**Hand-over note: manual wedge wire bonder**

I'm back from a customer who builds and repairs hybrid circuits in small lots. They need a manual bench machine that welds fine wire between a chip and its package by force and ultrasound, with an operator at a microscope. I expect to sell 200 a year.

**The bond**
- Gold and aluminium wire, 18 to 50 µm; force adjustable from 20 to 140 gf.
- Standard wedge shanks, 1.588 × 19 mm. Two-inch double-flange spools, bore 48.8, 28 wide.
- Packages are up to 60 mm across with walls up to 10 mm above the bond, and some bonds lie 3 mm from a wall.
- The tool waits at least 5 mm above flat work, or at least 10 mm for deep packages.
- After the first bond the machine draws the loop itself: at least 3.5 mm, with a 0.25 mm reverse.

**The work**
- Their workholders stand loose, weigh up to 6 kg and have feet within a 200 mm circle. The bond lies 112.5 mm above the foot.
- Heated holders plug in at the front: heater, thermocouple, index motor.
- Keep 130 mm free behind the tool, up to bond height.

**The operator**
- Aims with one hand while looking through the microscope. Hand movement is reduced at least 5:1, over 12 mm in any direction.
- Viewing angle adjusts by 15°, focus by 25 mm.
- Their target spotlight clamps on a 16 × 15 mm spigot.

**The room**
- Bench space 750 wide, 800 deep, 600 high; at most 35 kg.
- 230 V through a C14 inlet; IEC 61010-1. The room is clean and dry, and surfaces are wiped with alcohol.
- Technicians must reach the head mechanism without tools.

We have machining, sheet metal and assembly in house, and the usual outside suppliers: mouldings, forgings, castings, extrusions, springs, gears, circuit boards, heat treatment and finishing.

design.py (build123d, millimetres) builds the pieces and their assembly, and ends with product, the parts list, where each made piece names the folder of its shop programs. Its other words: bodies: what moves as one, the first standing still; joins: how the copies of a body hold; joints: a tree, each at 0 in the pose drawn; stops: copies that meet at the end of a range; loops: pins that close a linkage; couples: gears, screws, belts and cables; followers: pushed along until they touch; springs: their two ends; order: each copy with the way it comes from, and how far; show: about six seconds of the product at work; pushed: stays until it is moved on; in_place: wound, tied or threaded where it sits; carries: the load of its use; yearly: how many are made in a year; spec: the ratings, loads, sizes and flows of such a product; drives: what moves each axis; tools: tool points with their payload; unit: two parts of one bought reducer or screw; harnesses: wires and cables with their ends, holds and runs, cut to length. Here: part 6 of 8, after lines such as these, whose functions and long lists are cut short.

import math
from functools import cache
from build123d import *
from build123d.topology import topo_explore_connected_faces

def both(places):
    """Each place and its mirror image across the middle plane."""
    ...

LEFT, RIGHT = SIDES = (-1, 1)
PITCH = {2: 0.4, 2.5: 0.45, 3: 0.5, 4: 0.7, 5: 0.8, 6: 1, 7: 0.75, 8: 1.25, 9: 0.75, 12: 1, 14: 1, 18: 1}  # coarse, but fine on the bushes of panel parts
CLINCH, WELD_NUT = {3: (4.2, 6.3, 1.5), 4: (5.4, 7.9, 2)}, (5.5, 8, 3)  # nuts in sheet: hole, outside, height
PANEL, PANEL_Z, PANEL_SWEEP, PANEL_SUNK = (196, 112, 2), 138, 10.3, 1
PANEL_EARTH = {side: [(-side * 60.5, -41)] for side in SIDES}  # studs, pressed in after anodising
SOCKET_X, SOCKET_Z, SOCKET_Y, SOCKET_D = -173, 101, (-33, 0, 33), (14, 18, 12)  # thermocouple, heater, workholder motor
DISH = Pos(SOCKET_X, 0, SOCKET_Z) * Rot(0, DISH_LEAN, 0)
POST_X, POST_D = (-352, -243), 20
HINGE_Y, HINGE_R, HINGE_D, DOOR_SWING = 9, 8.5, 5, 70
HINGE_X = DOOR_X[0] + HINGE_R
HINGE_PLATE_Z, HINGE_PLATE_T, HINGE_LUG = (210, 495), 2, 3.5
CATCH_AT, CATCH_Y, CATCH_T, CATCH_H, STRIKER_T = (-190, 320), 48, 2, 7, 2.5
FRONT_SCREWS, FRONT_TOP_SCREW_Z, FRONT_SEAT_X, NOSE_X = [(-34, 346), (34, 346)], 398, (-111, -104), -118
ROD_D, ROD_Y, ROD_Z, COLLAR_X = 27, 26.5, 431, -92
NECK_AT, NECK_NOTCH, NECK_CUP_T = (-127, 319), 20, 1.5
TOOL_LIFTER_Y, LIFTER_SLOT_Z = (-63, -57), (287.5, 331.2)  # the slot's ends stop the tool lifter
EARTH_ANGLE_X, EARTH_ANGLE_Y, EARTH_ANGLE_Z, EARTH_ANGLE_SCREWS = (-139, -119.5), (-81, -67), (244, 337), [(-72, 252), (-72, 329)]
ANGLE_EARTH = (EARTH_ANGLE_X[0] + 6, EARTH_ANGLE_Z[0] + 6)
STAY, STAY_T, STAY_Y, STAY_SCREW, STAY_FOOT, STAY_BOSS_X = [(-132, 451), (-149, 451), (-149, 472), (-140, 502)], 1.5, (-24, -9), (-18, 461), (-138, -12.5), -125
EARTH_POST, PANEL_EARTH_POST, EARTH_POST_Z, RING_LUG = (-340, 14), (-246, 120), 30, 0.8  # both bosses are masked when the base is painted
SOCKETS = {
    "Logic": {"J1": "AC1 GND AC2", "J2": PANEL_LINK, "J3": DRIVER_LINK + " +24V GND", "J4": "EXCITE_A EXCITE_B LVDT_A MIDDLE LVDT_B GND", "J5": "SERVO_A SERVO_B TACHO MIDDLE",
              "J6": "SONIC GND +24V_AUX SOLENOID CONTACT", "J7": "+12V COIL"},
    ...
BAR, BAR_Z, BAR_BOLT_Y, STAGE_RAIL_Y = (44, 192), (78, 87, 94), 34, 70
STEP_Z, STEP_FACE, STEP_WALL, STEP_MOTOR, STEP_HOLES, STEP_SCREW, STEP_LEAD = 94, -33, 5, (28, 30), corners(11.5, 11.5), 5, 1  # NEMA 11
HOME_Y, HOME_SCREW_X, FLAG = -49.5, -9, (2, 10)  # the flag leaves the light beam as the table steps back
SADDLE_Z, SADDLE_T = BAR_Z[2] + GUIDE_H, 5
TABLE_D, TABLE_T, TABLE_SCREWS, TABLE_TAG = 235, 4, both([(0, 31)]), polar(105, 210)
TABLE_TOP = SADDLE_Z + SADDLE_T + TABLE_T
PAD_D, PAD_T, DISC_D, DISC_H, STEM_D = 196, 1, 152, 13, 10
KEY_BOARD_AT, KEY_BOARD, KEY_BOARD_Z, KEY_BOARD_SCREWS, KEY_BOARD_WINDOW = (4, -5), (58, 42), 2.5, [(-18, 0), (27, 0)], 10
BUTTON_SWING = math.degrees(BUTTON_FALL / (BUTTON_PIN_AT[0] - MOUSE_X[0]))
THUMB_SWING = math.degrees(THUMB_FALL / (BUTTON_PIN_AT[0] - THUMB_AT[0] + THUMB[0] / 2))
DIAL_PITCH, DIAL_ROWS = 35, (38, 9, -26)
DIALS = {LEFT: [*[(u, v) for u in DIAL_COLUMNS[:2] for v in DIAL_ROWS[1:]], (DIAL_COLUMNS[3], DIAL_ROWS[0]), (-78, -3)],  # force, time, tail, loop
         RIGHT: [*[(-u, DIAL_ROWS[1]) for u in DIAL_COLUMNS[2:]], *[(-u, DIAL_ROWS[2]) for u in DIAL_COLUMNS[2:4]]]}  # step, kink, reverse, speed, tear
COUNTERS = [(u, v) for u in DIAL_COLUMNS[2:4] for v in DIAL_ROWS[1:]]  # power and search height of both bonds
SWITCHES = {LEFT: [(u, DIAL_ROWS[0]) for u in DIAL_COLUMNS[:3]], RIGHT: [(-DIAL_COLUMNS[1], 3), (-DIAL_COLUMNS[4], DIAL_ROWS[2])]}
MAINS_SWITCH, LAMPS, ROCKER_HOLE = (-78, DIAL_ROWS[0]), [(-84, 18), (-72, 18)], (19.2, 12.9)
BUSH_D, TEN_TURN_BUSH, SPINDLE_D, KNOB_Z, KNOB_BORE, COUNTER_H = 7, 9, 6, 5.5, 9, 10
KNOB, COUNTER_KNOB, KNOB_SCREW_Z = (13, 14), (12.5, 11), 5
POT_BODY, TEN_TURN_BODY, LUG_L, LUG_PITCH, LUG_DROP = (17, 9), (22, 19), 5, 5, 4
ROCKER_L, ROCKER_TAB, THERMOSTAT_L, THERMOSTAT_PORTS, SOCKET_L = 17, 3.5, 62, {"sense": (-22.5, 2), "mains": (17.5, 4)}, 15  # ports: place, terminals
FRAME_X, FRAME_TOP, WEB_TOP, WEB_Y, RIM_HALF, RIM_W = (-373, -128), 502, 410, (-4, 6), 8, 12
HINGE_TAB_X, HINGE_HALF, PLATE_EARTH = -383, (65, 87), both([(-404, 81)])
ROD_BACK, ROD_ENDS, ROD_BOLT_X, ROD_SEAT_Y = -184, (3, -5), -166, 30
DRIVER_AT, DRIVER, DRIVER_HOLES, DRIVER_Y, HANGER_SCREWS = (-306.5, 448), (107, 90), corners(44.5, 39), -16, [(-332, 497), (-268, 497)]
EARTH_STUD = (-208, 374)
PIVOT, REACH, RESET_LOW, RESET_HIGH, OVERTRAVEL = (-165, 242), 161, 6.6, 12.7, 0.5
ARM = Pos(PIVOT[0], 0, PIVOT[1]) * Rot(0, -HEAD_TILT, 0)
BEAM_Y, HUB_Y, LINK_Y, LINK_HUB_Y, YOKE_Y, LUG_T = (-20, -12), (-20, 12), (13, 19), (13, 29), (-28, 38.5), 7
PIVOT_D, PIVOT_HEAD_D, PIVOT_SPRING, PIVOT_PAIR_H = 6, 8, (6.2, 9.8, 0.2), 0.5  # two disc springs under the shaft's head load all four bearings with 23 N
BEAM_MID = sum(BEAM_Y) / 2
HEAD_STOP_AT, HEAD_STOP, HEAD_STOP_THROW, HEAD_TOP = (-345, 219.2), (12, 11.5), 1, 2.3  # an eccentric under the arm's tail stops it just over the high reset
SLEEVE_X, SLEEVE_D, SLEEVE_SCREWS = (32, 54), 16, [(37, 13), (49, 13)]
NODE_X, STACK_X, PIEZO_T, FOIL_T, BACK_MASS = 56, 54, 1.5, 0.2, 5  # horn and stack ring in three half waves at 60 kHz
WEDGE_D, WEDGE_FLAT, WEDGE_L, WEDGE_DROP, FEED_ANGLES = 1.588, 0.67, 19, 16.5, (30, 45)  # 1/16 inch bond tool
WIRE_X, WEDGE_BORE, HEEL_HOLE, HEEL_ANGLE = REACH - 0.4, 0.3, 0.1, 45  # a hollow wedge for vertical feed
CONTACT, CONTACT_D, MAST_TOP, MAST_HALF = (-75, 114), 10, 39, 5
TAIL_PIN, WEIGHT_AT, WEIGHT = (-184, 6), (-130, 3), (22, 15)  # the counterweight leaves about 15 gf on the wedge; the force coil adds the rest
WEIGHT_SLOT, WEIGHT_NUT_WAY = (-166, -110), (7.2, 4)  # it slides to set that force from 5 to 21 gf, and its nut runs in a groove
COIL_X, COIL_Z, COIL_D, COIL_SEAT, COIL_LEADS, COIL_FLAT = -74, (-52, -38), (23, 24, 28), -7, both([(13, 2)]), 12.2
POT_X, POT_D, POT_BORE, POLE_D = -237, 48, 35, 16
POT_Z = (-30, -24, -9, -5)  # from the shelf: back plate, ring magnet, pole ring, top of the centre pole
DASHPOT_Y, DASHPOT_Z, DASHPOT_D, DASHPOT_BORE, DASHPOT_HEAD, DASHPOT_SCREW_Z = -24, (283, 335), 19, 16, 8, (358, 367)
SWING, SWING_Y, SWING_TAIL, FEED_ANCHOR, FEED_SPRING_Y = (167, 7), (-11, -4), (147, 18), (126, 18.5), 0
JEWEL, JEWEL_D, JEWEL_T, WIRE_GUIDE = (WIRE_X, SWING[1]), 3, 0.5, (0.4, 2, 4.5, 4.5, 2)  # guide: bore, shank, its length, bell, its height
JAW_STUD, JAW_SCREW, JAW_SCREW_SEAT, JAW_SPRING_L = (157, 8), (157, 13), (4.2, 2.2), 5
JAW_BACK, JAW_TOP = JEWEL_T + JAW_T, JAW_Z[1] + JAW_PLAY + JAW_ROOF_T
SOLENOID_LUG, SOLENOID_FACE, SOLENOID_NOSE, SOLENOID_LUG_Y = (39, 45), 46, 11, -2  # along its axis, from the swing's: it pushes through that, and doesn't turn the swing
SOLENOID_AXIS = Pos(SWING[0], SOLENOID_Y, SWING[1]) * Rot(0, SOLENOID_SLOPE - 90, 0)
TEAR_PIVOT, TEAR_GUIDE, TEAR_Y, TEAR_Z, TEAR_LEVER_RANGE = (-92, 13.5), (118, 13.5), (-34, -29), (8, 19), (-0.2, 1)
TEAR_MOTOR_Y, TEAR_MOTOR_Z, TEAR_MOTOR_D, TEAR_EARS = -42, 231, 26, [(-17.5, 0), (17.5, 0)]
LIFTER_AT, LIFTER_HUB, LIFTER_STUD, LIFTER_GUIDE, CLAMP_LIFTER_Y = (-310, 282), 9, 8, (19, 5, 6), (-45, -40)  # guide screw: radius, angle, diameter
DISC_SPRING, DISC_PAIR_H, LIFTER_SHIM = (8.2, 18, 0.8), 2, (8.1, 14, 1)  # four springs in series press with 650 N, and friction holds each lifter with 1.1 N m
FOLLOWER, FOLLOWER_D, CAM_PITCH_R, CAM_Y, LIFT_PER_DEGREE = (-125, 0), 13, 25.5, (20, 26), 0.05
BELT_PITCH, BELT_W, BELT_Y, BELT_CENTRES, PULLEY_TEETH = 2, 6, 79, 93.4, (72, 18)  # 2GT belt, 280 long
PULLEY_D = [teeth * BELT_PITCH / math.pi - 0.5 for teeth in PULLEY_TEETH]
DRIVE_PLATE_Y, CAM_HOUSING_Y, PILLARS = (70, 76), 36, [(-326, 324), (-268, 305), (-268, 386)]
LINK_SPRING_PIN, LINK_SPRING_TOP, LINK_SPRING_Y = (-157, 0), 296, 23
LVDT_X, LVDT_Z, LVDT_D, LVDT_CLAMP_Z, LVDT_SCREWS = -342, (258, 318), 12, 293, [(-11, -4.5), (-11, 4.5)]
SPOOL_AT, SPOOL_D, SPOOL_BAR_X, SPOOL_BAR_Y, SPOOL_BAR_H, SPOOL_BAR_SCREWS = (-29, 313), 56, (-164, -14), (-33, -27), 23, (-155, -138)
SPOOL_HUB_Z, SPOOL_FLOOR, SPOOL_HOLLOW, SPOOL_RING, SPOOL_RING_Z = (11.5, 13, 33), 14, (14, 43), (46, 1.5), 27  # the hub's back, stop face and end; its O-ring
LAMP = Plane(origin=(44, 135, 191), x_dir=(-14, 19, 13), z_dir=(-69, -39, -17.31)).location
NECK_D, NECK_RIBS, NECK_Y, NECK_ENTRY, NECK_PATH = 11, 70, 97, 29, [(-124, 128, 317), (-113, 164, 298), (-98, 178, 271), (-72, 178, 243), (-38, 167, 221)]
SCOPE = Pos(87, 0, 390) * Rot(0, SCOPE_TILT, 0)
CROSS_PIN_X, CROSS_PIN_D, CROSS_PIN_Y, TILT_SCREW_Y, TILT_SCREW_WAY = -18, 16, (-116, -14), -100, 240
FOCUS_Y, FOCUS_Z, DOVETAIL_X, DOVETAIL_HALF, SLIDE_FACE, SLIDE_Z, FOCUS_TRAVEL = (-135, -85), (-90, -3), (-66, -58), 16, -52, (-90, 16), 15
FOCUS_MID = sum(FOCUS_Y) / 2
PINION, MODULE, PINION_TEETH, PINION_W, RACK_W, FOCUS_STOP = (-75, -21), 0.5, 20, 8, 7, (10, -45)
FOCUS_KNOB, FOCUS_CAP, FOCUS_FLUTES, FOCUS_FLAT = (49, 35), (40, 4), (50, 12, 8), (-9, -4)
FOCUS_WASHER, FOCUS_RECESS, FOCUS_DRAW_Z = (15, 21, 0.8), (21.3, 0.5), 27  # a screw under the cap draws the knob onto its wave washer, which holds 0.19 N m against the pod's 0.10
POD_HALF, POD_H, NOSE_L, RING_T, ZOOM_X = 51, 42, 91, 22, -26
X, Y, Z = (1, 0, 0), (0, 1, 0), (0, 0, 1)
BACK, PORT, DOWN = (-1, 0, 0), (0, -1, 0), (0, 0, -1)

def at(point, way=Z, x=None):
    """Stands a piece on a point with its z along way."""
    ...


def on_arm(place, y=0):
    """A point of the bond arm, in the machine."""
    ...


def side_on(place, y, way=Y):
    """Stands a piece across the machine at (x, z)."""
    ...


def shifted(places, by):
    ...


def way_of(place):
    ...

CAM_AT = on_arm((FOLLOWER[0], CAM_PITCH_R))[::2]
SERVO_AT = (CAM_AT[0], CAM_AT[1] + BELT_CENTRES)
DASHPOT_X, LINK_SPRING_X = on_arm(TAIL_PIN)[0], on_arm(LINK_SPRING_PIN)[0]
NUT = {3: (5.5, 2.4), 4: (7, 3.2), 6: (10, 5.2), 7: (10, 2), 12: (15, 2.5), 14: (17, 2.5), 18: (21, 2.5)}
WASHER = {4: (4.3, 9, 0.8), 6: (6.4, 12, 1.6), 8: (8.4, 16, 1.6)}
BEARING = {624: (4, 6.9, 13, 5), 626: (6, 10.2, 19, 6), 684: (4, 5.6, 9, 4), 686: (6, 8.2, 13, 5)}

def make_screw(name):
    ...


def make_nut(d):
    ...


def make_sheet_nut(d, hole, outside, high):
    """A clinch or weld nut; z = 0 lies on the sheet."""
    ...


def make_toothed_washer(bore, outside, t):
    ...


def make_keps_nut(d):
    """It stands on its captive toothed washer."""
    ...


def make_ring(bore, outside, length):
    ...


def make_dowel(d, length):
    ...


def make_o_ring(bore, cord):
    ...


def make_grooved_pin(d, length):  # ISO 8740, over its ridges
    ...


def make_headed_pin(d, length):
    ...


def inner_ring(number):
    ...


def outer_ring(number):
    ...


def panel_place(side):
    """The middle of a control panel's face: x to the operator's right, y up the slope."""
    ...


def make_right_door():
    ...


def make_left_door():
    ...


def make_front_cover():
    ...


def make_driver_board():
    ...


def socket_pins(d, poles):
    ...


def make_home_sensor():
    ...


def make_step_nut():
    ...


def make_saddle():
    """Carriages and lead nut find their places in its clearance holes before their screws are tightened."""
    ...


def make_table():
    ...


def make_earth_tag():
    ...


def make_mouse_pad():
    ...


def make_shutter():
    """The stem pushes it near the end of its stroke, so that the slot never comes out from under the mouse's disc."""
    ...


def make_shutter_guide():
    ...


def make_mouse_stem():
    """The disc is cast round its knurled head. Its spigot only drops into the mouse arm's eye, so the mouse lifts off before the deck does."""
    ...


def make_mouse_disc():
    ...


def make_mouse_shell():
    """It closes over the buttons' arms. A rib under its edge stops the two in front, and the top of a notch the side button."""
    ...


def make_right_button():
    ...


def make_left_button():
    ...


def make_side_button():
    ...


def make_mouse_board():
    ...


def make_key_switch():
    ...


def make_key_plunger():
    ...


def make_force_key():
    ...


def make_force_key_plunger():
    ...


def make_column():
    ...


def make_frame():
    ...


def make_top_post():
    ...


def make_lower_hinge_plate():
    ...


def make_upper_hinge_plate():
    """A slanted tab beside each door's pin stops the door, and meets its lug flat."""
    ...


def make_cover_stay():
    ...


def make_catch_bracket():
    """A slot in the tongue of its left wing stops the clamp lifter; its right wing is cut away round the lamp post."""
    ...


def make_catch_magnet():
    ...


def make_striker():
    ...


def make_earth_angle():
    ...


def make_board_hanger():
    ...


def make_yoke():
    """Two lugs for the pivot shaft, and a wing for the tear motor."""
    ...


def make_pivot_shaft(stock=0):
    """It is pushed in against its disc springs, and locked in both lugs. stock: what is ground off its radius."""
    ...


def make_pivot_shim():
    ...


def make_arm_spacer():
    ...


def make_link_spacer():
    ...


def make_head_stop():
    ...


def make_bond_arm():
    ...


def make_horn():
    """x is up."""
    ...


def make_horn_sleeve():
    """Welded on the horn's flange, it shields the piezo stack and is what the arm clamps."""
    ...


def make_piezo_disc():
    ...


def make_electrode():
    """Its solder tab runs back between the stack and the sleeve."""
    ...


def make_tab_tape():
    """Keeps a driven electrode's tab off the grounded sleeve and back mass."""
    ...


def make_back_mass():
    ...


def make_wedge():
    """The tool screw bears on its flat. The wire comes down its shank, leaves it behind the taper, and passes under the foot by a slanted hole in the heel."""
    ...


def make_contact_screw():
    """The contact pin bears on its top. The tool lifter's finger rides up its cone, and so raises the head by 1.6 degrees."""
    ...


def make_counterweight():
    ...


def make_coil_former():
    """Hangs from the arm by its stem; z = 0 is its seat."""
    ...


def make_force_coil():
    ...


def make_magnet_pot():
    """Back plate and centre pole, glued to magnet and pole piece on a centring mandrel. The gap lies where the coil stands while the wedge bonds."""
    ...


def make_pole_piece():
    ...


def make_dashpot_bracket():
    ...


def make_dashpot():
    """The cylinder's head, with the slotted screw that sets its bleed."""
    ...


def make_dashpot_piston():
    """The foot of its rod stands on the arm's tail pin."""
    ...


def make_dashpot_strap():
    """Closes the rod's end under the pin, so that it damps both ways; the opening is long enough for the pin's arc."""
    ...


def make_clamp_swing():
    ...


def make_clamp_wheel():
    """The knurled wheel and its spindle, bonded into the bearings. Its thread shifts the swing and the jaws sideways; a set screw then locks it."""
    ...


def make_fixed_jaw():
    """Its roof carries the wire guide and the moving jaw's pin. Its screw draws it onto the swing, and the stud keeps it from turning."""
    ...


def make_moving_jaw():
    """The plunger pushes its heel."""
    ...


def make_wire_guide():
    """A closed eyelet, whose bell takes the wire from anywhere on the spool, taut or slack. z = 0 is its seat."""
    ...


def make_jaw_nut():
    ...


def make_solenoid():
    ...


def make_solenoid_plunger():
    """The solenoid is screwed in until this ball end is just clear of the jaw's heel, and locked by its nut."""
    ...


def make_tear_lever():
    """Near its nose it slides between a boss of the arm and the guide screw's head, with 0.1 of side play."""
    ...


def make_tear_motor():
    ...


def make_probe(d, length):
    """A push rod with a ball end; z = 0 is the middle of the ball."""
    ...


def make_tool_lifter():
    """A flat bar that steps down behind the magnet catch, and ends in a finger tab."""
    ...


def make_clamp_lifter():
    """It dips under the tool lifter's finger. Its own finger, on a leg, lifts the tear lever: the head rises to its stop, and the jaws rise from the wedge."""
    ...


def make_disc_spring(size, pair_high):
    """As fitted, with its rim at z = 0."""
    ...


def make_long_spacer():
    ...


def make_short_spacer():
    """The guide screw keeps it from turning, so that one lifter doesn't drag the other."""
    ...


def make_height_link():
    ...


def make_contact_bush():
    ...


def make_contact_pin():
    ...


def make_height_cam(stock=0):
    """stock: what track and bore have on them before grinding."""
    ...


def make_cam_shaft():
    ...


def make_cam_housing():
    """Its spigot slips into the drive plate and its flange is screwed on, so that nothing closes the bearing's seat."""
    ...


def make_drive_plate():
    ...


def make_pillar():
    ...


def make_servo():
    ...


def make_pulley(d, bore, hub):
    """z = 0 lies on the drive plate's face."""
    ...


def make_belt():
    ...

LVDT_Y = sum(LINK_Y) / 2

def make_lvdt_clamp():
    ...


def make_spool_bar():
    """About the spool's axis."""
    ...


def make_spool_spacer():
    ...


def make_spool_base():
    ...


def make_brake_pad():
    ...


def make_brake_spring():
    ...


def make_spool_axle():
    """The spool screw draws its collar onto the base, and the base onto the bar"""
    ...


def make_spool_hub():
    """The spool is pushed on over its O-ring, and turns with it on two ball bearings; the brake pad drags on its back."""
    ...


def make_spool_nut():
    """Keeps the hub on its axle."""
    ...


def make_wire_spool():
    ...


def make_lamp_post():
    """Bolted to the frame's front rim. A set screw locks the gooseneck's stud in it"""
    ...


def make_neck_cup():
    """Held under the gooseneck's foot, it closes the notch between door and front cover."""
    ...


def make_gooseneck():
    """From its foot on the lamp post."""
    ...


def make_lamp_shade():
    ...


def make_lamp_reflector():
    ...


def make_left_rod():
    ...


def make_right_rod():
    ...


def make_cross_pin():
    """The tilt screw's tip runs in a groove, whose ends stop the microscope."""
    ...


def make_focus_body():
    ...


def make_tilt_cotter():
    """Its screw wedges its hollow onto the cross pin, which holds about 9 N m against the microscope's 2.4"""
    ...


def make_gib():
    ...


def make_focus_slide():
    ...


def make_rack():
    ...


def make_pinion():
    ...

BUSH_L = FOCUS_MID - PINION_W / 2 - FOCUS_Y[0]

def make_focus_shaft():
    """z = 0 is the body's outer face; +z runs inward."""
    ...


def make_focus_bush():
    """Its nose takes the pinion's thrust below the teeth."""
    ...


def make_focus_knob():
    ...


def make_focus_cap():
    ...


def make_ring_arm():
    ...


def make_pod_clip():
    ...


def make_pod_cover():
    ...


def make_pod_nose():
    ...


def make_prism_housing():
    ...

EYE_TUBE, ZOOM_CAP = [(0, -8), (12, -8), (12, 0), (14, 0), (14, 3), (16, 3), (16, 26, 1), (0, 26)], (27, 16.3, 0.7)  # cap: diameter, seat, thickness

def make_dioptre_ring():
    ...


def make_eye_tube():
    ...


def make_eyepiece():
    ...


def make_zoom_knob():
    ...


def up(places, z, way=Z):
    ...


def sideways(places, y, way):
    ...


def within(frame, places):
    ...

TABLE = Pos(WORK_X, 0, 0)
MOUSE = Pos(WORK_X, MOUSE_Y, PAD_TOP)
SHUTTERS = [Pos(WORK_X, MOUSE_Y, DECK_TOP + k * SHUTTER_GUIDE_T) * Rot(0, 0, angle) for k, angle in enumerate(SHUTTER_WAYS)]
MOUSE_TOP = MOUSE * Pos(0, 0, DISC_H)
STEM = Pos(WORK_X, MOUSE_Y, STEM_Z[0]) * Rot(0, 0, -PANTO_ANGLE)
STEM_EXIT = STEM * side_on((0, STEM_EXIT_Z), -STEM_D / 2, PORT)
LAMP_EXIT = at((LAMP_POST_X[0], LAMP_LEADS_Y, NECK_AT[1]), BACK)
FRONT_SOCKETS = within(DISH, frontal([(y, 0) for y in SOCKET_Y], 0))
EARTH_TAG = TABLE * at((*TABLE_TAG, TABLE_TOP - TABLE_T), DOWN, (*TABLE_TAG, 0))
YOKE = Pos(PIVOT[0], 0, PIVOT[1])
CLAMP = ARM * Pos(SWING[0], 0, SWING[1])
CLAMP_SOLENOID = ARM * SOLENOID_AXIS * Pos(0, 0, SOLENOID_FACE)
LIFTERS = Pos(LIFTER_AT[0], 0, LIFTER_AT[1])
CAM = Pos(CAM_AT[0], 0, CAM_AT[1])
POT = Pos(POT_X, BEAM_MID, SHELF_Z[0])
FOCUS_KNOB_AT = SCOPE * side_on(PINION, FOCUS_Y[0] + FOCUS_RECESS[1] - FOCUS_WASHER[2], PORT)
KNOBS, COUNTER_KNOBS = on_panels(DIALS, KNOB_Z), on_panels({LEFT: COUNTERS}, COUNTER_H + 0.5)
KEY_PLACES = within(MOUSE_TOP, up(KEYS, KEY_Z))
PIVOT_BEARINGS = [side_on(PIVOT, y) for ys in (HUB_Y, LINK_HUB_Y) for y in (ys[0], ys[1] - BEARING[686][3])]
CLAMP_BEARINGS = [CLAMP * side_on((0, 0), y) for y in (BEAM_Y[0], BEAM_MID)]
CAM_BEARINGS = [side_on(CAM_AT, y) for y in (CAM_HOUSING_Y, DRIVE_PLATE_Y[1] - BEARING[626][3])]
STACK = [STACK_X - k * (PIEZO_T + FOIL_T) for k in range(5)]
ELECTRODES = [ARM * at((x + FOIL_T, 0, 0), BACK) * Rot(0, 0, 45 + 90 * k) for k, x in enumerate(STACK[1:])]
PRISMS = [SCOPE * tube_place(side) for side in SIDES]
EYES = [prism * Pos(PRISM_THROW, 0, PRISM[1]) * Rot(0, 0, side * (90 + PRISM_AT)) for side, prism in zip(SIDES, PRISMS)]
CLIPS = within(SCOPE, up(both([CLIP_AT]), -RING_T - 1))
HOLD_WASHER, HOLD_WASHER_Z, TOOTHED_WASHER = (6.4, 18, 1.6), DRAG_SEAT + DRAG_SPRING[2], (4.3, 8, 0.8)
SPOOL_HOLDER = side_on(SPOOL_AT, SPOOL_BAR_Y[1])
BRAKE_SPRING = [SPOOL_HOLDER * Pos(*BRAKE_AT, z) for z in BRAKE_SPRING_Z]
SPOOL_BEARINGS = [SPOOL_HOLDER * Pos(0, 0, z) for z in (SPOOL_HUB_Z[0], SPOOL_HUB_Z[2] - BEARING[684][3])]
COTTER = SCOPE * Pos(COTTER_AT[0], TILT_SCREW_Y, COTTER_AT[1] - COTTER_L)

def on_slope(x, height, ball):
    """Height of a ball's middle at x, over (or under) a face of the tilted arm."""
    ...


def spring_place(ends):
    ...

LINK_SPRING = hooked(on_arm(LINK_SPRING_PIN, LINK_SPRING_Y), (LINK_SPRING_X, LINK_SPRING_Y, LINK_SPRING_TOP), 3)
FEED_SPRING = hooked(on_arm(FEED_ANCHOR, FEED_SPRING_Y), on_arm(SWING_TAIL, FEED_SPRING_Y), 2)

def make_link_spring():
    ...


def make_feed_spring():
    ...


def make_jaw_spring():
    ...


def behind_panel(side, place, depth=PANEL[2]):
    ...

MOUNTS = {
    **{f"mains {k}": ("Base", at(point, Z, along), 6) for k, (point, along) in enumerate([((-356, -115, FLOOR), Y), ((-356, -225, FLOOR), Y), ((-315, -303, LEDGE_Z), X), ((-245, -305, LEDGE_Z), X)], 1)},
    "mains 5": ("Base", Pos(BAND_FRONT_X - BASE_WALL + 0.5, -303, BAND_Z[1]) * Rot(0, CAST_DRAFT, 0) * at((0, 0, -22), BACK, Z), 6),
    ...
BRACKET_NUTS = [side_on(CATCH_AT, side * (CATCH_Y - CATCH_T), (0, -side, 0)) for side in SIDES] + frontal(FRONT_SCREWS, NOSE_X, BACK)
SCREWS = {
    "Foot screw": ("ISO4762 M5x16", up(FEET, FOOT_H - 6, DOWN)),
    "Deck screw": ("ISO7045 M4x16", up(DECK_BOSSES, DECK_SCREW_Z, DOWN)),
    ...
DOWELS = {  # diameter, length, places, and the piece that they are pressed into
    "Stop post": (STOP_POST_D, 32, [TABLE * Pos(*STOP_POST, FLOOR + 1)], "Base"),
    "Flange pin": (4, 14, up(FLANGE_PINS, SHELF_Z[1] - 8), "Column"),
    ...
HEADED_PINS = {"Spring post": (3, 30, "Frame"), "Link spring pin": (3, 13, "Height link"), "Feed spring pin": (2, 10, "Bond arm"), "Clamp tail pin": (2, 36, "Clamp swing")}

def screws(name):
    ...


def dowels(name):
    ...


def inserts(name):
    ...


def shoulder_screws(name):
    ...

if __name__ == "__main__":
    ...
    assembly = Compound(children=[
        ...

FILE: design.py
        TABLE * Pos(0, 0, STEP_Z) * make_step_nut(),  # Lead nut-1
        TABLE * Pos(0, 0, SADDLE_Z) * make_saddle(),  # Saddle-1
        TABLE * Pos(0, HOME_Y, BAR_Z[2]) * make_home_sensor(),  # Home sensor-1
        TABLE * Pos(FLAG[0] / 2, HOME_Y, SADDLE_Z + SADDLE_T - FLAG[1] - 0.5) * make_grooved_pin(*FLAG),  # Home flag-1
        TABLE * Pos(0, 0, TABLE_TOP - TABLE_T) * make_table(),  # Table-1
        EARTH_TAG * make_earth_tag(),  # Earth tag-1
        MOUSE * Pos(0, 0, -PAD_T) * make_mouse_pad(),  # Mouse pad-1
        *[place * make_shutter_guide() for place in SHUTTERS],  # Shutter guide
        *[place * make_shutter() for place in SHUTTERS],  # Shutter
        MOUSE * make_mouse_disc(),  # Mouse disc-1
        STEM * make_mouse_stem(),  # Mouse stem-1
        STEM_EXIT * Pos(0, 0, -2) * make_ring(2.3, 4.5, 5),  # Stem grommet-1
        MOUSE_TOP * make_mouse_shell(),  # Mouse shell-1
        *inserts("Mouse insert"),  # Mouse insert
        MOUSE_TOP * make_left_button(),  # Left button-1
        MOUSE_TOP * make_right_button(),  # Right button-1
        MOUSE_TOP * make_side_button(),  # Side button-1
        *dowels("Button pin"),  # Button pin
        MOUSE_TOP * Pos(*KEY_BOARD_AT, KEY_BOARD_Z) * make_mouse_board(),  # Mouse board-1
        *[p * make_key_switch() for p in KEY_PLACES[:2]],  # Key switch
        *[p * make_key_plunger() for p in KEY_PLACES[:2]],  # Key plunger
        KEY_PLACES[2] * make_force_key(),  # Force key-1
        KEY_PLACES[2] * make_force_key_plunger(),  # Force key plunger-1

        Pos() * make_frame(),  # Frame-1
        Pos() * make_column(),  # Column-1
        Pos() * make_left_door(),  # Left door-1
        Pos() * make_right_door(),  # Right door-1
        *inserts("Striker insert"),  # Striker insert
        *inserts("Door insert"),  # Door insert
        *inserts("Cover insert"),  # Cover insert
        Pos() * make_cover_stay(),  # Cover stay-1
        at((STAY[1][0] + STAY_T, *STAY_SCREW), X) * make_nut(3),  # Stay nut-1
        Pos() * make_front_cover(),  # Front cover-1
        at((FRONT_SEAT_X[1], 0, FRONT_TOP_SCREW_Z), X) * make_ring(*WASHER[6]),  # Front washer-1
        *[Pos(x, 0, FRAME_TOP) * make_top_post() for x in POST_X],  # Top post
        Pos(0, 0, HINGE_PLATE_Z[0]) * make_lower_hinge_plate(),  # Lower hinge plate-1
        Pos(0, 0, HINGE_PLATE_Z[1]) * make_upper_hinge_plate(),  # Upper hinge plate-1
        Pos() * make_catch_bracket(),  # Catch bracket-1
        *[p * make_sheet_nut(4, *CLINCH[4]) for p in BRACKET_NUTS],  # Bracket nut
        *[p * make_sheet_nut(3, *CLINCH[3]) for p in up(PLATE_EARTH, HINGE_PLATE_Z[1], DOWN)],  # Plate earth nut
        *[p * make_sheet_nut(4, *WELD_NUT) for p in up(both([(HINGE_X, HINGE_Y)]), HINGE_PLATE_Z[1] + HINGE_PLATE_T)],  # Hinge nut
        *[side_on(CATCH_AT, side * CATCH_Y, (0, side, 0)) * make_catch_magnet() for side in SIDES],  # Catch magnet
        *[side_on(CATCH_AT, side * (CATCH_Y + CATCH_H + STRIKER_T), (0, -side, 0)) * make_striker() for side in SIDES],  # Striker
        Pos() * make_earth_angle(),  # Earth angle-1
        side_on(ANGLE_EARTH, EARTH_ANGLE_Y[0] + 1.5) * make_nut(3),  # Angle earth nut-1
        side_on(EARTH_STUD, WEB_Y[1] - 1) * make_keps_nut(4),  # Earth nut-3
        behind_panel(LEFT, *PANEL_EARTH[LEFT]) * make_keps_nut(4),  # Earth nut-4
        behind_panel(RIGHT, *PANEL_EARTH[RIGHT]) * make_keps_nut(4),  # Earth nut-5
        side_on(EARTH_STUD, WEB_Y[0], PORT) * make_ring(*WASHER[4]),  # Earth washer-1
        Pos(*PANEL_EARTH_POST, EARTH_POST_Z) * make_toothed_washer(*TOOTHED_WASHER),  # Toothed washer-1
        side_on(DRIVER_AT, -RIM_HALF, PORT) * make_board_hanger(),  # Board hanger-1
        *[p * make_ring(3, 4.2, 8) for p in sideways(shifted(DRIVER_HOLES, DRIVER_AT), -RIM_HALF, PORT)],  # Standoff
        side_on(DRIVER_AT, DRIVER_Y, PORT) * make_driver_board(),  # Driver board-1

        YOKE * make_yoke(),  # Yoke-1
        side_on(PIVOT, YOKE_Y[0]) * make_pivot_shaft(),  # Pivot shaft-1
        *[side_on(PIVOT, y) * make_pivot_shim() for y in (HUB_Y[0] - 1, HUB_Y[1], LINK_HUB_Y[1])],  # Pivot shim
        *[side_on(PIVOT, LINK_HUB_Y[1] + 1 + PIVOT_PAIR_H / 2, way) * make_disc_spring(PIVOT_SPRING, PIVOT_PAIR_H) for way in (PORT, Y)],  # Pivot disc spring
        side_on(HEAD_STOP_AT, -RIM_HALF, PORT) * make_head_stop(),  # Head stop-1
        side_on(PIVOT, HUB_Y[0] + BEARING[686][3]) * make_arm_spacer(),  # Arm spacer-1
        side_on(PIVOT, LINK_HUB_Y[0] + BEARING[686][3]) * make_link_spacer(),  # Link spacer-1
        *[p * inner_ring(686) for p in PIVOT_BEARINGS],  # Pivot inner ring
        *[p * outer_ring(686) for p in PIVOT_BEARINGS],  # Pivot outer ring
        ARM * make_bond_arm(),  # Bond arm-1
        ARM * at((REACH, 0, 0), X, Z) * make_horn(),  # Horn-1
        *[ARM * at((x, 0, 0), BACK) * make_piezo_disc() for x in STACK[:-1]],  # Piezo disc
        *[p * make_electrode() for p in ELECTRODES],  # Electrode
        *[p * make_tab_tape() for p in ELECTRODES[::2]],  # Tab tape
        ARM * at((STACK_X, 0, 0), BACK) * make_ring(4, 5, STACK_X - STACK[-1]),  # Bolt sleeve-1
        ARM * at((SLEEVE_X[0], 0, 0), X) * make_horn_sleeve(),  # Horn sleeve-1
        ARM * at((STACK[-1], 0, 0), BACK) * make_back_mass(),  # Back mass-1
        ARM * Pos(REACH, 0, -WEDGE_DROP) * make_wedge(),  # Wedge-1
        ARM * Pos(CONTACT[0], BEAM_MID, CONTACT[1] - CONTACT_D / 2) * make_contact_screw(),  # Contact screw-1
        ARM * Pos(CONTACT[0], BEAM_MID, MAST_TOP) * make_nut(4),  # Contact nut-1
        ARM * side_on(WEIGHT_AT, BEAM_Y[0], PORT) * make_counterweight(),  # Counterweight-1
        ARM * side_on(WEIGHT_AT, BEAM_Y[1] - WEIGHT_NUT_WAY[1]) * make_nut(4),  # Weight nut-1
        ARM * Pos(COIL_X, BEAM_MID, COIL_SEAT) * make_coil_former(),  # Coil former-1
        ARM * Pos(COIL_X, BEAM_MID, COIL_Z[0]) * make_force_coil(),  # Force coil-1
        POT * make_magnet_pot(),  # Magnet pot-1
        POT * Pos(0, 0, POT_Z[1]) * make_ring(POT_BORE, POT_D, POT_Z[2] - POT_Z[1]),  # Force magnet-1
        POT * make_pole_piece(),  # Pole piece-1
        Pos(DASHPOT_X, DASHPOT_Y, DASHPOT_Z[1]) * make_dashpot_bracket(),  # Dashpot bracket-1
        Pos(DASHPOT_X, DASHPOT_Y, DASHPOT_Z[1]) * make_dashpot(),  # Dashpot-1
        Pos(DASHPOT_X, DASHPOT_Y, DASHPOT_Z[0]) * make_ring(DASHPOT_BORE, DASHPOT_D, DASHPOT_Z[1] - DASHPOT_Z[0] - DASHPOT_HEAD),  # Dashpot cylinder-1
        Pos(on_arm(TAIL_PIN, DASHPOT_Y)) * make_dashpot_piston(),  # Dashpot piston-1
        Pos(on_arm(TAIL_PIN, DASHPOT_Y)) * make_dashpot_strap(),  # Dashpot strap-1

        *[p * inner_ring(684) for p in CLAMP_BEARINGS],  # Clamp inner ring
        *[p * outer_ring(684) for p in CLAMP_BEARINGS],  # Clamp outer ring
        CLAMP * make_clamp_swing(),  # Clamp swing-1
        ARM * side_on(SWING, BEAM_Y[0], PORT) * make_clamp_wheel(),  # Clamp wheel-1
        ARM * make_fixed_jaw(),  # Fixed jaw-1
        ARM * make_moving_jaw(),  # Moving jaw-1
        *[ARM * side_on(JEWEL, y) * make_ring(0, JEWEL_D, JEWEL_T) for y in (-JEWEL_T, 0)],  # Jewel
        ARM * side_on(JAW_STUD, 12) * make_screw("ROD M2x20"),  # Jaw stud-1
        ARM * Pos(WIRE_X, 0, JAW_TOP) * make_wire_guide(),  # Wire guide-1
        ARM * side_on(JAW_STUD, JAW_BACK) * make_jaw_spring(),  # Jaw spring-1
        *[ARM * side_on(JAW_STUD, JAW_BACK + JAW_SPRING_L + y) * make_jaw_nut() for y in (0, 2)],  # Jaw nut
        CLAMP_SOLENOID * make_solenoid(),  # Clamp solenoid-1
        CLAMP_SOLENOID * make_solenoid_plunger(),  # Solenoid plunger-1
        ARM * SOLENOID_AXIS * Pos(0, 0, SOLENOID_LUG[0] - NUT[4][1]) * make_nut(4),  # Solenoid nut-1
        ARM * make_tear_lever(),  # Tear lever-1
        Pos(PIVOT[0], TEAR_MOTOR_Y, TEAR_MOTOR_Z) * make_tear_motor(),  # Tear motor-1
        Pos(PIVOT[0], TEAR_MOTOR_Y, on_slope(PIVOT[0], TEAR_Z[0], -1.5)) * make_probe(3, 23),  # Tear rod-1
        LIFTERS * make_tool_lifter(),  # Tool lifter-1
        LIFTERS * make_clamp_lifter(),  # Clamp lifter-1
        side_on(LIFTER_AT, WEB_Y[0], PORT) * make_ring(*WASHER[8]),  # Lifter washer-1
        side_on(LIFTER_AT, WEB_Y[0] - WASHER[8][2], PORT) * make_long_spacer(),  # Long spacer-1
        LIFTERS * make_short_spacer(),  # Short spacer-1
        *[side_on(LIFTER_AT, y, way) * disc * make_disc_spring(DISC_SPRING, DISC_PAIR_H) for y, way in ((CLAMP_LIFTER_Y[0], PORT), (TOOL_LIFTER_Y[1], Y)) for disc in (Pos(), at((0, 0, DISC_PAIR_H), DOWN))],  # Lifter disc spring

        side_on(LIFTER_AT, TOOL_LIFTER_Y[0], PORT) * make_ring(*LIFTER_SHIM),  # Lifter shim-1

        ARM * make_height_link(),  # Height link-1
        ARM * side_on(CONTACT, LINK_Y[0], PORT) * make_contact_bush(),  # Contact bush-1
        ARM * side_on(CONTACT, LINK_Y[0], PORT) * make_contact_pin(),  # Contact pin-1
        ARM * side_on(FOLLOWER, CAM_Y[0]) * inner_ring(624),  # Follower inner ring-1
        ARM * side_on(FOLLOWER, CAM_Y[0]) * outer_ring(624),  # Follower outer ring-1
        side_on((LINK_SPRING_X, LINK_SPRING_TOP), LINK_SPRING_Y + 3.1) * make_headed_pin(*HEADED_PINS["Spring post"][:2]),  # Spring post-1
        ARM * side_on(LINK_SPRING_PIN, LINK_SPRING_Y + 3.1) * make_headed_pin(*HEADED_PINS["Link spring pin"][:2]),  # Link spring pin-1
        ARM * side_on(FEED_ANCHOR, FEED_SPRING_Y + 1.6) * make_headed_pin(*HEADED_PINS["Feed spring pin"][:2]),  # Feed spring pin-1
        ARM * side_on(SWING_TAIL, FEED_SPRING_Y + 1.6) * make_headed_pin(*HEADED_PINS["Clamp tail pin"][:2]),  # Clamp tail pin-1
        spring_place(LINK_SPRING) * make_link_spring(),  # Link spring-1
        spring_place(FEED_SPRING) * make_feed_spring(),  # Feed spring-1
        CAM * make_height_cam(),  # Height cam-1
        CAM * make_cam_shaft(),  # Cam shaft-1
        side_on(CAM_AT, CAM_HOUSING_Y) * make_cam_housing(),  # Cam housing-1
        *[p * inner_ring(626) for p in CAM_BEARINGS],  # Cam inner ring
        *[p * outer_ring(626) for p in CAM_BEARINGS],  # Cam outer ring
        CAM * make_drive_plate(),  # Drive plate-1
        *[p * make_pillar() for p in sideways(PILLARS, WEB_Y[1], Y)],  # Pillar
        side_on(SERVO_AT, DRIVE_PLATE_Y[0]) * make_servo(),  # Servo motor-1
        side_on(SERVO_AT, DRIVE_PLATE_Y[0] - 30) * make_dowel(4, 54),  # Servo shaft-1
        side_on(CAM_AT, DRIVE_PLATE_Y[1]) * make_pulley(PULLEY_D[0], 6, 18),  # Cam pulley-1
        side_on(SERVO_AT, DRIVE_PLATE_Y[1]) * make_pulley(PULLEY_D[1], 4, 13),  # Motor pulley-1
        CAM * Pos(0, BELT_Y, 0) * make_belt(),  # Belt-1
        Pos(LVDT_X, LVDT_Y, LVDT_CLAMP_Z) * make_lvdt_clamp(),  # Sensor clamp-1
        Pos(LVDT_X, LVDT_Y, LVDT_Z[0]) * make_ring(4.06, LVDT_D, LVDT_Z[1] - LVDT_Z[0]),  # Height sensor-1
        at((LVDT_X, LVDT_Y, on_slope(LVDT_X, 7, 2)), DOWN) * make_probe(4, 58),  # Sensor core-1

        Pos(SPOOL_AT[0], 0, SPOOL_AT[1]) * make_spool_bar(),  # Spool bar-1
        *[side_on((x, SPOOL_AT[1]), SPOOL_BAR_Y[1]) * make_spool_spacer() for x in SPOOL_BAR_SCREWS],  # Spool spacer
        SPOOL_HOLDER * make_spool_base(),  # Spool base-1
        SPOOL_HOLDER * make_spool_axle(),  # Spool axle-1
        BRAKE_SPRING[0] * make_brake_spring(),  # Brake spring-1
        BRAKE_SPRING[1] * make_brake_pad(),  # Brake pad-1
        *[p * inner_ring(684) for p in SPOOL_BEARINGS],  # Spool inner ring
        *[p * outer_ring(684) for p in SPOOL_BEARINGS],  # Spool outer ring
        SPOOL_HOLDER * make_spool_hub(),  # Spool hub-1
        SPOOL_HOLDER * Pos(0, 0, SPOOL_RING_Z) * make_o_ring(*SPOOL_RING),  # Spool O-ring-1
        SPOOL_HOLDER * Pos(0, 0, SPOOL_HUB_Z[2] + 0.1) * make_spool_nut(),  # Spool nut-1
        SPOOL_HOLDER * Pos(0, 0, SPOOL_HUB_Z[1]) * make_wire_spool(),  # Wire spool-1
        Pos() * make_lamp_post(),  # Lamp post-1
        LAMP_EXIT * Pos(0, 0, -3) * make_ring(2.3, 5, 5),  # Lamp grommet-1
        side_on(NECK_AT, NECK_Y) * make_neck_cup(),  # Neck cup-1
        Pos(NECK_AT[0], NECK_Y, NECK_AT[1]) * make_gooseneck(),  # Gooseneck-1
        LAMP * make_lamp_shade(),  # Lamp shade-1
        LAMP * make_lamp_reflector(),  # Lamp reflector-1
        LAMP * Pos(0, 0, 78.5) * make_ring(0, 54, 1.5),  # Lamp glass-1
        Pos(0, -ROD_Y, ROD_Z) * make_left_rod(),  # Left rod-1
        Pos(0, ROD_Y, ROD_Z) * make_right_rod(),  # Right rod-1
        *[side_on((ROD_BOLT_X, ROD_Z), side * ROD_SEAT_Y, (0, side, 0)) * make_ring(*WASHER[8]) for side in SIDES],  # Rod washer
        Pos(CROSS_PIN_X, 0, ROD_Z) * make_cross_pin(),  # Cross pin-1
        SCOPE * make_focus_body(),  # Focus body-1
        COTTER * make_tilt_cotter(),  # Tilt cotter-1
        SCOPE * make_gib(),  # Gib-1
        SCOPE * make_focus_slide(),  # Focus slide-1
        SCOPE * Pos(0, FOCUS_MID, 0) * make_rack(),  # Rack-1
        SCOPE * side_on(PINION, FOCUS_MID - PINION_W / 2) * make_pinion(),  # Pinion-1
        SCOPE * side_on(PINION, FOCUS_Y[0]) * make_focus_shaft(),  # Focus shaft-1
        SCOPE * side_on(PINION, FOCUS_Y[0] + BUSH_L, PORT) * make_focus_bush(),  # Focus bush-1
        SCOPE * side_on(PINION, FOCUS_Y[0] + FOCUS_RECESS[1], PORT) * make_ring(*FOCUS_WASHER),  # Focus wave washer-1
        FOCUS_KNOB_AT * make_focus_knob(),  # Focus knob-1
        FOCUS_KNOB_AT * Pos(0, 0, FOCUS_KNOB[1] - 1) * make_focus_cap(),  # Focus cap-1
        SCOPE * make_ring_arm(),  # Ring arm-1
        *[p * make_pod_clip() for p in CLIPS],  # Pod clip
        SCOPE * make_pod_cover(),  # Pod cover-1
        SCOPE * make_pod_nose(),  # Pod nose-1
        *[p * make_prism_housing() for p in PRISMS],  # Prism housing
        EYES[0] * make_dioptre_ring(),  # Dioptre ring-1
        EYES[1] * make_eye_tube(),  # Eye tube-1
        *[p * Pos(0, 0, EYE_TUBE[-1][1]) * make_eyepiece() for p in EYES],  # Eyepiece
        SCOPE * Pos(ZOOM_X, 0, POD_H) * make_zoom_knob(),  # Zoom knob-1
        SCOPE * Pos(ZOOM_X, 0, POD_H + ZOOM_CAP[1]) * make_ring(0, *ZOOM_CAP[::2]),  # Zoom cap-1

        *screws("Foot screw"),  # Foot screw
        *screws("Deck screw"),  # Deck screw
        *screws("Bezel screw"),  # Bezel screw
        *screws("Cover screw"),  # Cover screw
        *screws("Transformer bolt"),  # Transformer bolt
        *screws("Board screw"),  # Board screw
        *screws("Sink screw"),  # Sink screw
        *screws("Tab screw"),  # Tab screw
        *screws("Inlet screw"),  # Inlet screw
        *screws("Panel earth screw"),  # Panel earth screw
        *screws("Strip screw"),  # Strip screw
        *screws("Dial set screw"),  # Dial set screw
        *screws("Lower rail screw"),  # Lower rail screw
        *screws("Lower carriage screw"),  # Lower carriage screw
        *screws("Upper carriage screw"),  # Upper carriage screw
        *screws("Upper rail screw"),  # Upper rail screw
        *screws("Link screw"),  # Link screw
        *screws("Step motor screw"),  # Step motor screw
        *screws("Stage rail screw"),  # Stage rail screw
        *screws("Stage bar screw"),  # Stage bar screw
        *screws("Saddle screw"),  # Saddle screw
        *screws("Table screw"),  # Table screw
        *screws("Mouse screw"),  # Mouse screw
        *screws("Mouse board screw"),  # Mouse board screw
        *screws("Frame bolt"),  # Frame bolt
        *screws("Lower hinge screw"),  # Lower hinge screw
        *screws("Upper hinge screw"),  # Upper hinge screw
        *screws("Post stud"),  # Post stud
        *screws("Hanger screw"),  # Hanger screw
        *screws("Driver screw"),  # Driver screw
        *screws("Earth screw"),  # Earth screw
        *screws("Bracket screw"),  # Bracket screw
        *screws("Magnet screw"),  # Magnet screw
        *screws("Striker screw"),  # Striker screw
        *screws("Angle screw"),  # Angle screw
        *screws("Angle earth screw"),  # Angle earth screw
        *screws("Front screw"),  # Front screw
        *screws("Front top screw"),  # Front top screw
        *screws("Yoke screw"),  # Yoke screw
        *screws("Long yoke screw"),  # Long yoke screw
        *screws("Head stop screw"),  # Head stop screw
        *screws("Shaft set screw"),  # Shaft set screw
        *screws("Stack bolt"),  # Stack bolt
        *screws("Sleeve screw"),  # Sleeve screw
        *screws("Tool screw"),  # Tool screw
        *screws("Swing set screw"),  # Swing set screw
        *screws("Jaw screw"),  # Jaw screw
        *screws("Weight screw"),  # Weight screw
        *screws("Pot screw"),  # Pot screw
        *screws("Dashpot screw"),  # Dashpot screw
        *screws("Tear motor screw"),  # Tear motor screw
        *screws("Follower screw"),  # Follower screw
        *screws("Cam set screw"),  # Cam set screw
        *screws("Cam housing screw"),  # Cam housing screw
        *screws("Pulley set screw"),  # Pulley set screw
        *screws("Servo screw"),  # Servo screw
        *screws("Pillar screw"),  # Pillar screw
        *screws("Sensor screw"),  # Sensor screw
        *screws("Sensor set screw"),  # Sensor set screw
        *screws("Spool bar screw"),  # Spool bar screw
        *screws("Spool screw"),  # Spool screw
        *screws("Brake screw"),  # Brake screw
        *screws("Lamp post screw"),  # Lamp post screw
        *screws("Neck set screw"),  # Neck set screw
        *screws("Rod bolt"),  # Rod bolt
        *screws("Cross pin screw"),  # Cross pin screw
        *screws("Tilt screw"),  # Tilt screw
        *screws("Cotter screw"),  # Cotter screw
        *screws("Gib screw"),  # Gib screw
        *screws("Focus stop screw"),  # Focus stop screw
        *screws("Knob set screw"),  # Knob set screw
        *screws("Knob draw screw"),  # Knob draw screw
        *screws("Ring arm screw"),  # Ring arm screw
        *screws("Clip screw"),  # Clip screw
        *screws("Terminal screw"),  # Terminal screw
        *screws("Door earth screw"),  # Door earth screw
        *screws("Plate earth screw"),  # Plate earth screw
        *screws("Stay screw"),  # Stay screw
        *screws("Stay foot screw"),  # Stay foot screw
        *screws("Flange screw"),  # Flange screw
        *screws("Home screw"),  # Home screw
        *dowels("Stop post"),  # Stop post
        *dowels("Flange pin"),  # Flange pin
        *dowels("Yoke pin"),  # Yoke pin
        *dowels("Take off pin"),  # Take off pin
        *dowels("Step stop pin"),  # Step stop pin
        *dowels("Hinge peg"),  # Hinge peg
        *dowels("Dashpot pin"),  # Dashpot pin
        *dowels("Tool finger"),  # Tool finger
        *dowels("Clamp finger"),  # Clamp finger
        *shoulder_screws("Hinge pin"),  # Hinge pin
        *shoulder_screws("Tear pivot"),  # Tear pivot
        *shoulder_screws("Tear guide screw"),  # Tear guide screw
        *shoulder_screws("Jaw pivot"),  # Jaw pivot
        *shoulder_screws("Lifter stud"),  # Lifter stud
        *shoulder_screws("Lifter guide screw"),  # Lifter guide screw
        *shoulder_screws("Lifter stop screw"),  # Lifter stop screw
    ])


def made(material, finish, *names, **more):
    return {name: {"folder": name.lower().replace(" ", "_"), "material": material, "finish": finish, **more} for name in names}


def bought(what, finish=None, grams=None, **more):
    return {"bought": what, **({"finish": finish} if finish else {}), **({"grams": grams} if grams else {}), **more}


def thread(male, d, zs, places=((0, 0),)):
    return [{"male": male, "d": d, "pitch": PITCH[d], "from": [*p, zs[0]], "to": [*p, zs[1]]} for p in places]


def some(name, *numbers):
    return [f"{name}-{k}" for k in numbers]


def every(name, count=None):
    places = SCREWS[name][1] if name in SCREWS else DOWELS[name][2] if name in DOWELS else [name]
    return some(name, *range(1, (count or len(places)) + 1))


def of(*names):
    return [copy for name in names for copy in every(name)]


def mounts_on(name):
    return [f"Tie mount-{k}" for k, (host, *_) in enumerate(MOUNTS.values(), 1) if host == name]


def put(copies, way=None, travel=40):
    return {"put": [copies] if isinstance(copies, str) else copies, **({"from": list(way), "travel": travel} if way else {})}


def led(copies, *path):
    return {"put": copies, "path": [list(move) for move in path]}


def group(name, *steps):
    return {"group": name, "steps": list(steps)}


def screw_in(name, *numbers):
    size, places = SCREWS[name]
    return put(some(name, *numbers) or every(name), way_of(places[numbers[0] - 1 if numbers else 0]), float(size.split("x")[1]) + 8)


def stick_on(name):
    return [put(f"Tie mount-{k}", way_of(place), 15) for k, (host, place, _) in enumerate(MOUNTS.values(), 1) if host == name]


def hinge(name, on, point, axis, span=None, **more):
    return {"name": name, "type": "hinge", "on": on, "moves": name, "at": list(point), "axis": list(axis), **({"range": list(span)} if span else {}), **more}


def slide(name, on, point, axis, span, **more):
    return {**hinge(name, on, point, axis, span, **more), "type": "slide"}


def stops(joint, ends, *between):
    return [{"joint": joint, "at": end, "between": list(between)} for end in ends]


GREY, BLACK, DARK, BRIGHT = "#d0d0c8 paint", "black anodised", "#3a3b3c paint", "aluminium"
GUIDE, STEPPER = "miniature linear guide size 9, rail 44 tapped from below", "linear stepper motor NEMA 11, 0.06 N m, 0.67 A, with integral lead screw 5 x 1 and preloaded nut"
SERVO_UNIT, TEAR_UNIT, SOLENOID = "DC servo motor 24 V 15 W with tachometer", "can-stack linear stepper actuator 26 mm, 24 V 3.4 W", "tubular push solenoid 10 x 26, 24 V 2 W"
DASHPOT_UNIT, LVDT_UNIT, KEY_UNIT = "air dashpot, bore 16, glass cylinder and graphite piston", "LVDT 12 x 60, spring-loaded, 20 mm stroke", "subminiature microswitch 12.7 x 5.7 with pin plunger, 0.7 N, 30 V 0.1 A"
FORCE_KEY_UNIT = "force-sensing key 12 x 12, 100k at a touch to 2k at 5 N, 5 V 1 mA"
POT_UNIT, TEN_TURN_UNIT, KNOB_UNIT = "potentiometer 10k, 17 mm", "ten-turn potentiometer 10k, 22 mm", "knob 13 mm with cap, for a set screw"
COUNTER_UNIT = "turns-counting dial 23 mm, with its geared knob for a 6 mm spindle"
POD_UNIT, LAMP_UNIT = "stereo zoom microscope pod 0.7 to 3 x with 10 x eyepieces", "gooseneck halogen lamp 12 V 20 W"
SCOPE_UP, SCOPE_OUT, ARM_OUT, ARM_IN = way_of(SCOPE), way_of(SCOPE * Rot(0, 90, 0)), way_of(ARM * Rot(0, 90, 0)), way_of(ARM * Rot(0, -90, 0))
SOLENOID_OUT = way_of(CLAMP_SOLENOID * Rot(180, 0, 0))
SPINDLES = every("Spindle", len(KNOBS)) + every("Ten turn spindle", len(COUNTERS))
POTS = every("Potentiometer", len(KNOBS)) + every("Ten turn potentiometer", len(COUNTERS))
GRIPS = [*zip(every("Knob", len(KNOBS)), every("Knob cap", len(KNOBS))), *zip(every("Counter knob", len(COUNTERS)))]
KNOB_THREAD = [{"male": False, "d": 3, "pitch": PITCH[3], "from": [0, SPINDLE_D / 2, KNOB_SCREW_Z], "to": [0, SPINDLE_D / 2 + 3, KNOB_SCREW_Z]}]
BUTTONS = {"bond": ("Left button-1", BUTTON_SWING), "stitch": ("Right button-1", BUTTON_SWING), "manual": ("Side button-1", THUMB_SWING)}
KEY_UNITS = [["Key switch-1", "Key plunger-1"], ["Key switch-2", "Key plunger-2"], ["Force key-1", "Force key plunger-1"]]
LINK_SEATS = {"Anchor arm": [1], "Short link": [2, 6], "Mouse arm": [3, 4], "Long link": [5]}
SHUTTER_SLIDES = [(k, f"shutter {k}", way_of(place * Rot(0, 90, 0))) for k, place in enumerate(SHUTTERS, 1)]
FOCUS_RATIO = math.pi * MODULE * PINION_TEETH / 360


def panel_steps(side, name, dials, switches, studs, *others):
    out = way_of(panel_place(side))
    behind = [-v for v in out]
    plain, earth = [k for k in dials if k <= len(KNOBS)], SIDES.index(side) + 1
    return [group(name.lower(), put(f"{name}-1"), put([*some("Panel stud", *studs), f"Panel earth stud-{earth}"], out), put([*mounts_on(name), f"Earth nut-{earth + 3}"], behind),
                  *[put([POTS[k - 1], SPINDLES[k - 1]], behind) for k in dials], put(some("Bush nut", *plain), out),
                  *[put(copies, out if front else behind, 80) for copies, front in others],
                  *[step for k in reversed(dials) for step in (put([*GRIPS[k - 1], *([] if k in plain else some("Turns counter", k - len(KNOBS)))], out), screw_in("Dial set screw", k))], put(some("Rocker switch", *switches), out)),
            put(f"@{name.lower()}", out, 90), put(some("Panel nut", *studs), behind, 12)]


def bearing_in(name, k, way):
    return put([f"{name} inner ring-{k}", f"{name} outer ring-{k}"], way, 20)


def link_pivot(*numbers):
    """What a link screw clamps."""
    return [copy for k in numbers for copy in (f"Link screw-{k}", f"Link inner ring-{k}", *some("Link shim", k, k + 4))]


def link_with_rings(name):
    return [f"{name}-1", *some("Link outer ring", *LINK_SEATS[name])]


def spot(place):
    return [round(v, 2) for v in place.position]


def end(copy, by, place, nets, pitch=None, pins=None, **more):
    """The wires leave along the place's z, and stand in a row along its x or at the given places."""
    spread = {"pins": {str(k): spot(pin) for k, pin in enumerate(pins, 1)}} if pins else {"pitch": pitch} if pitch else {}
    return {**({"on": copy} if copy else {}), "by": by, "at": spot(place), "out": way_of(place), "row": way_of(place * Rot(0, 90, 0)), **spread, **more}, nets


def ring(copy, d, point, out, axis, net="PE", **more):
    return end(copy, f"ring M{d}", at(point, out, axis), net, **more)


def socket_end(k, name, nets, out, **more):
    pins = within(FRONT_SOCKETS[k], up(socket_pins(SOCKET_D[k], len(nets.split())), 1 - SOCKET_L))
    return end(f"{name} socket-1", "solder", DISH * at((1 - SOCKET_L, SOCKET_Y[k], 0), out, Y if out[2] else Z), nets, pins=pins, **more)


def pot_end(copy, side, place, net):
    """The wires leave its lugs toward the nearest row of ties."""
    depth = PANEL[2] + (TEN_TURN_BODY if "Ten" in copy else POT_BODY)[1] + LUG_L - 1
    return end(copy, "solder", panel_place(side) * at((place[0], place[1] - LUG_DROP, -depth), (0, 2, -1) if place[1] == DIAL_ROWS[2] else PORT), f"GND {net} +5V", LUG_PITCH)


def inline(by, place, nets, *sides, **more):
    """A plug pair between two harnesses: each side is a harness and its end."""
    return {name: end(None, by, place * Rot(180 * k, 0, 0), nets, mates=".".join(sides[1 - k]), **({} if k else more)) for k, (_, name) in enumerate(sides)}


WIPERS = {LEFT: SOCKETS["Interface"]["J2"].split()[2:], RIGHT: SOCKETS["Interface"]["J4"].split()[2:7]}
PANEL_POTS = {LEFT: dict(zip(WIPERS[LEFT], zip(POTS[:6] + POTS[11:], DIALS[LEFT] + COUNTERS))), RIGHT: dict(zip(WIPERS[RIGHT], zip(POTS[6:11], DIALS[RIGHT])))}
PANEL_KEYS = {LEFT: dict(zip(("LIGHT", "CLAMP", "TEST"), zip(some("Rocker switch", 1, 2, 3), SWITCHES[LEFT]))), RIGHT: dict(zip(("RESET_HIGH", "AUTO"), zip(some("Rocker switch", 4, 5), SWITCHES[RIGHT])))}
PANEL_LAMPS = {LEFT: dict(zip(("FIRST_LAMP", "SECOND_LAMP"), zip(every("Bond lamp", 2), LAMPS))), RIGHT: {}}
STEP_NETS, HOME_NETS = SOCKETS["Driver"]["J2"], SOCKETS["Driver"]["J1"]
COIL_ENDS = within(ARM * Pos(COIL_X, BEAM_MID, 0), up(COIL_LEADS, COIL_Z[1]))
ANGLED = {f"Driver J{k}": {"exit": DOWN} for k in (1, 2, 3, 4)}
ENDS = {  # what each is, and its nets from pin 1 on
    **{f"{name} {ref}": ({"board": f"{name} board-1", "ref": ref, **ANGLED.get(f"{name} {ref}", {})}, nets) for name in SOCKETS for ref, nets in SOCKETS[name].items()},
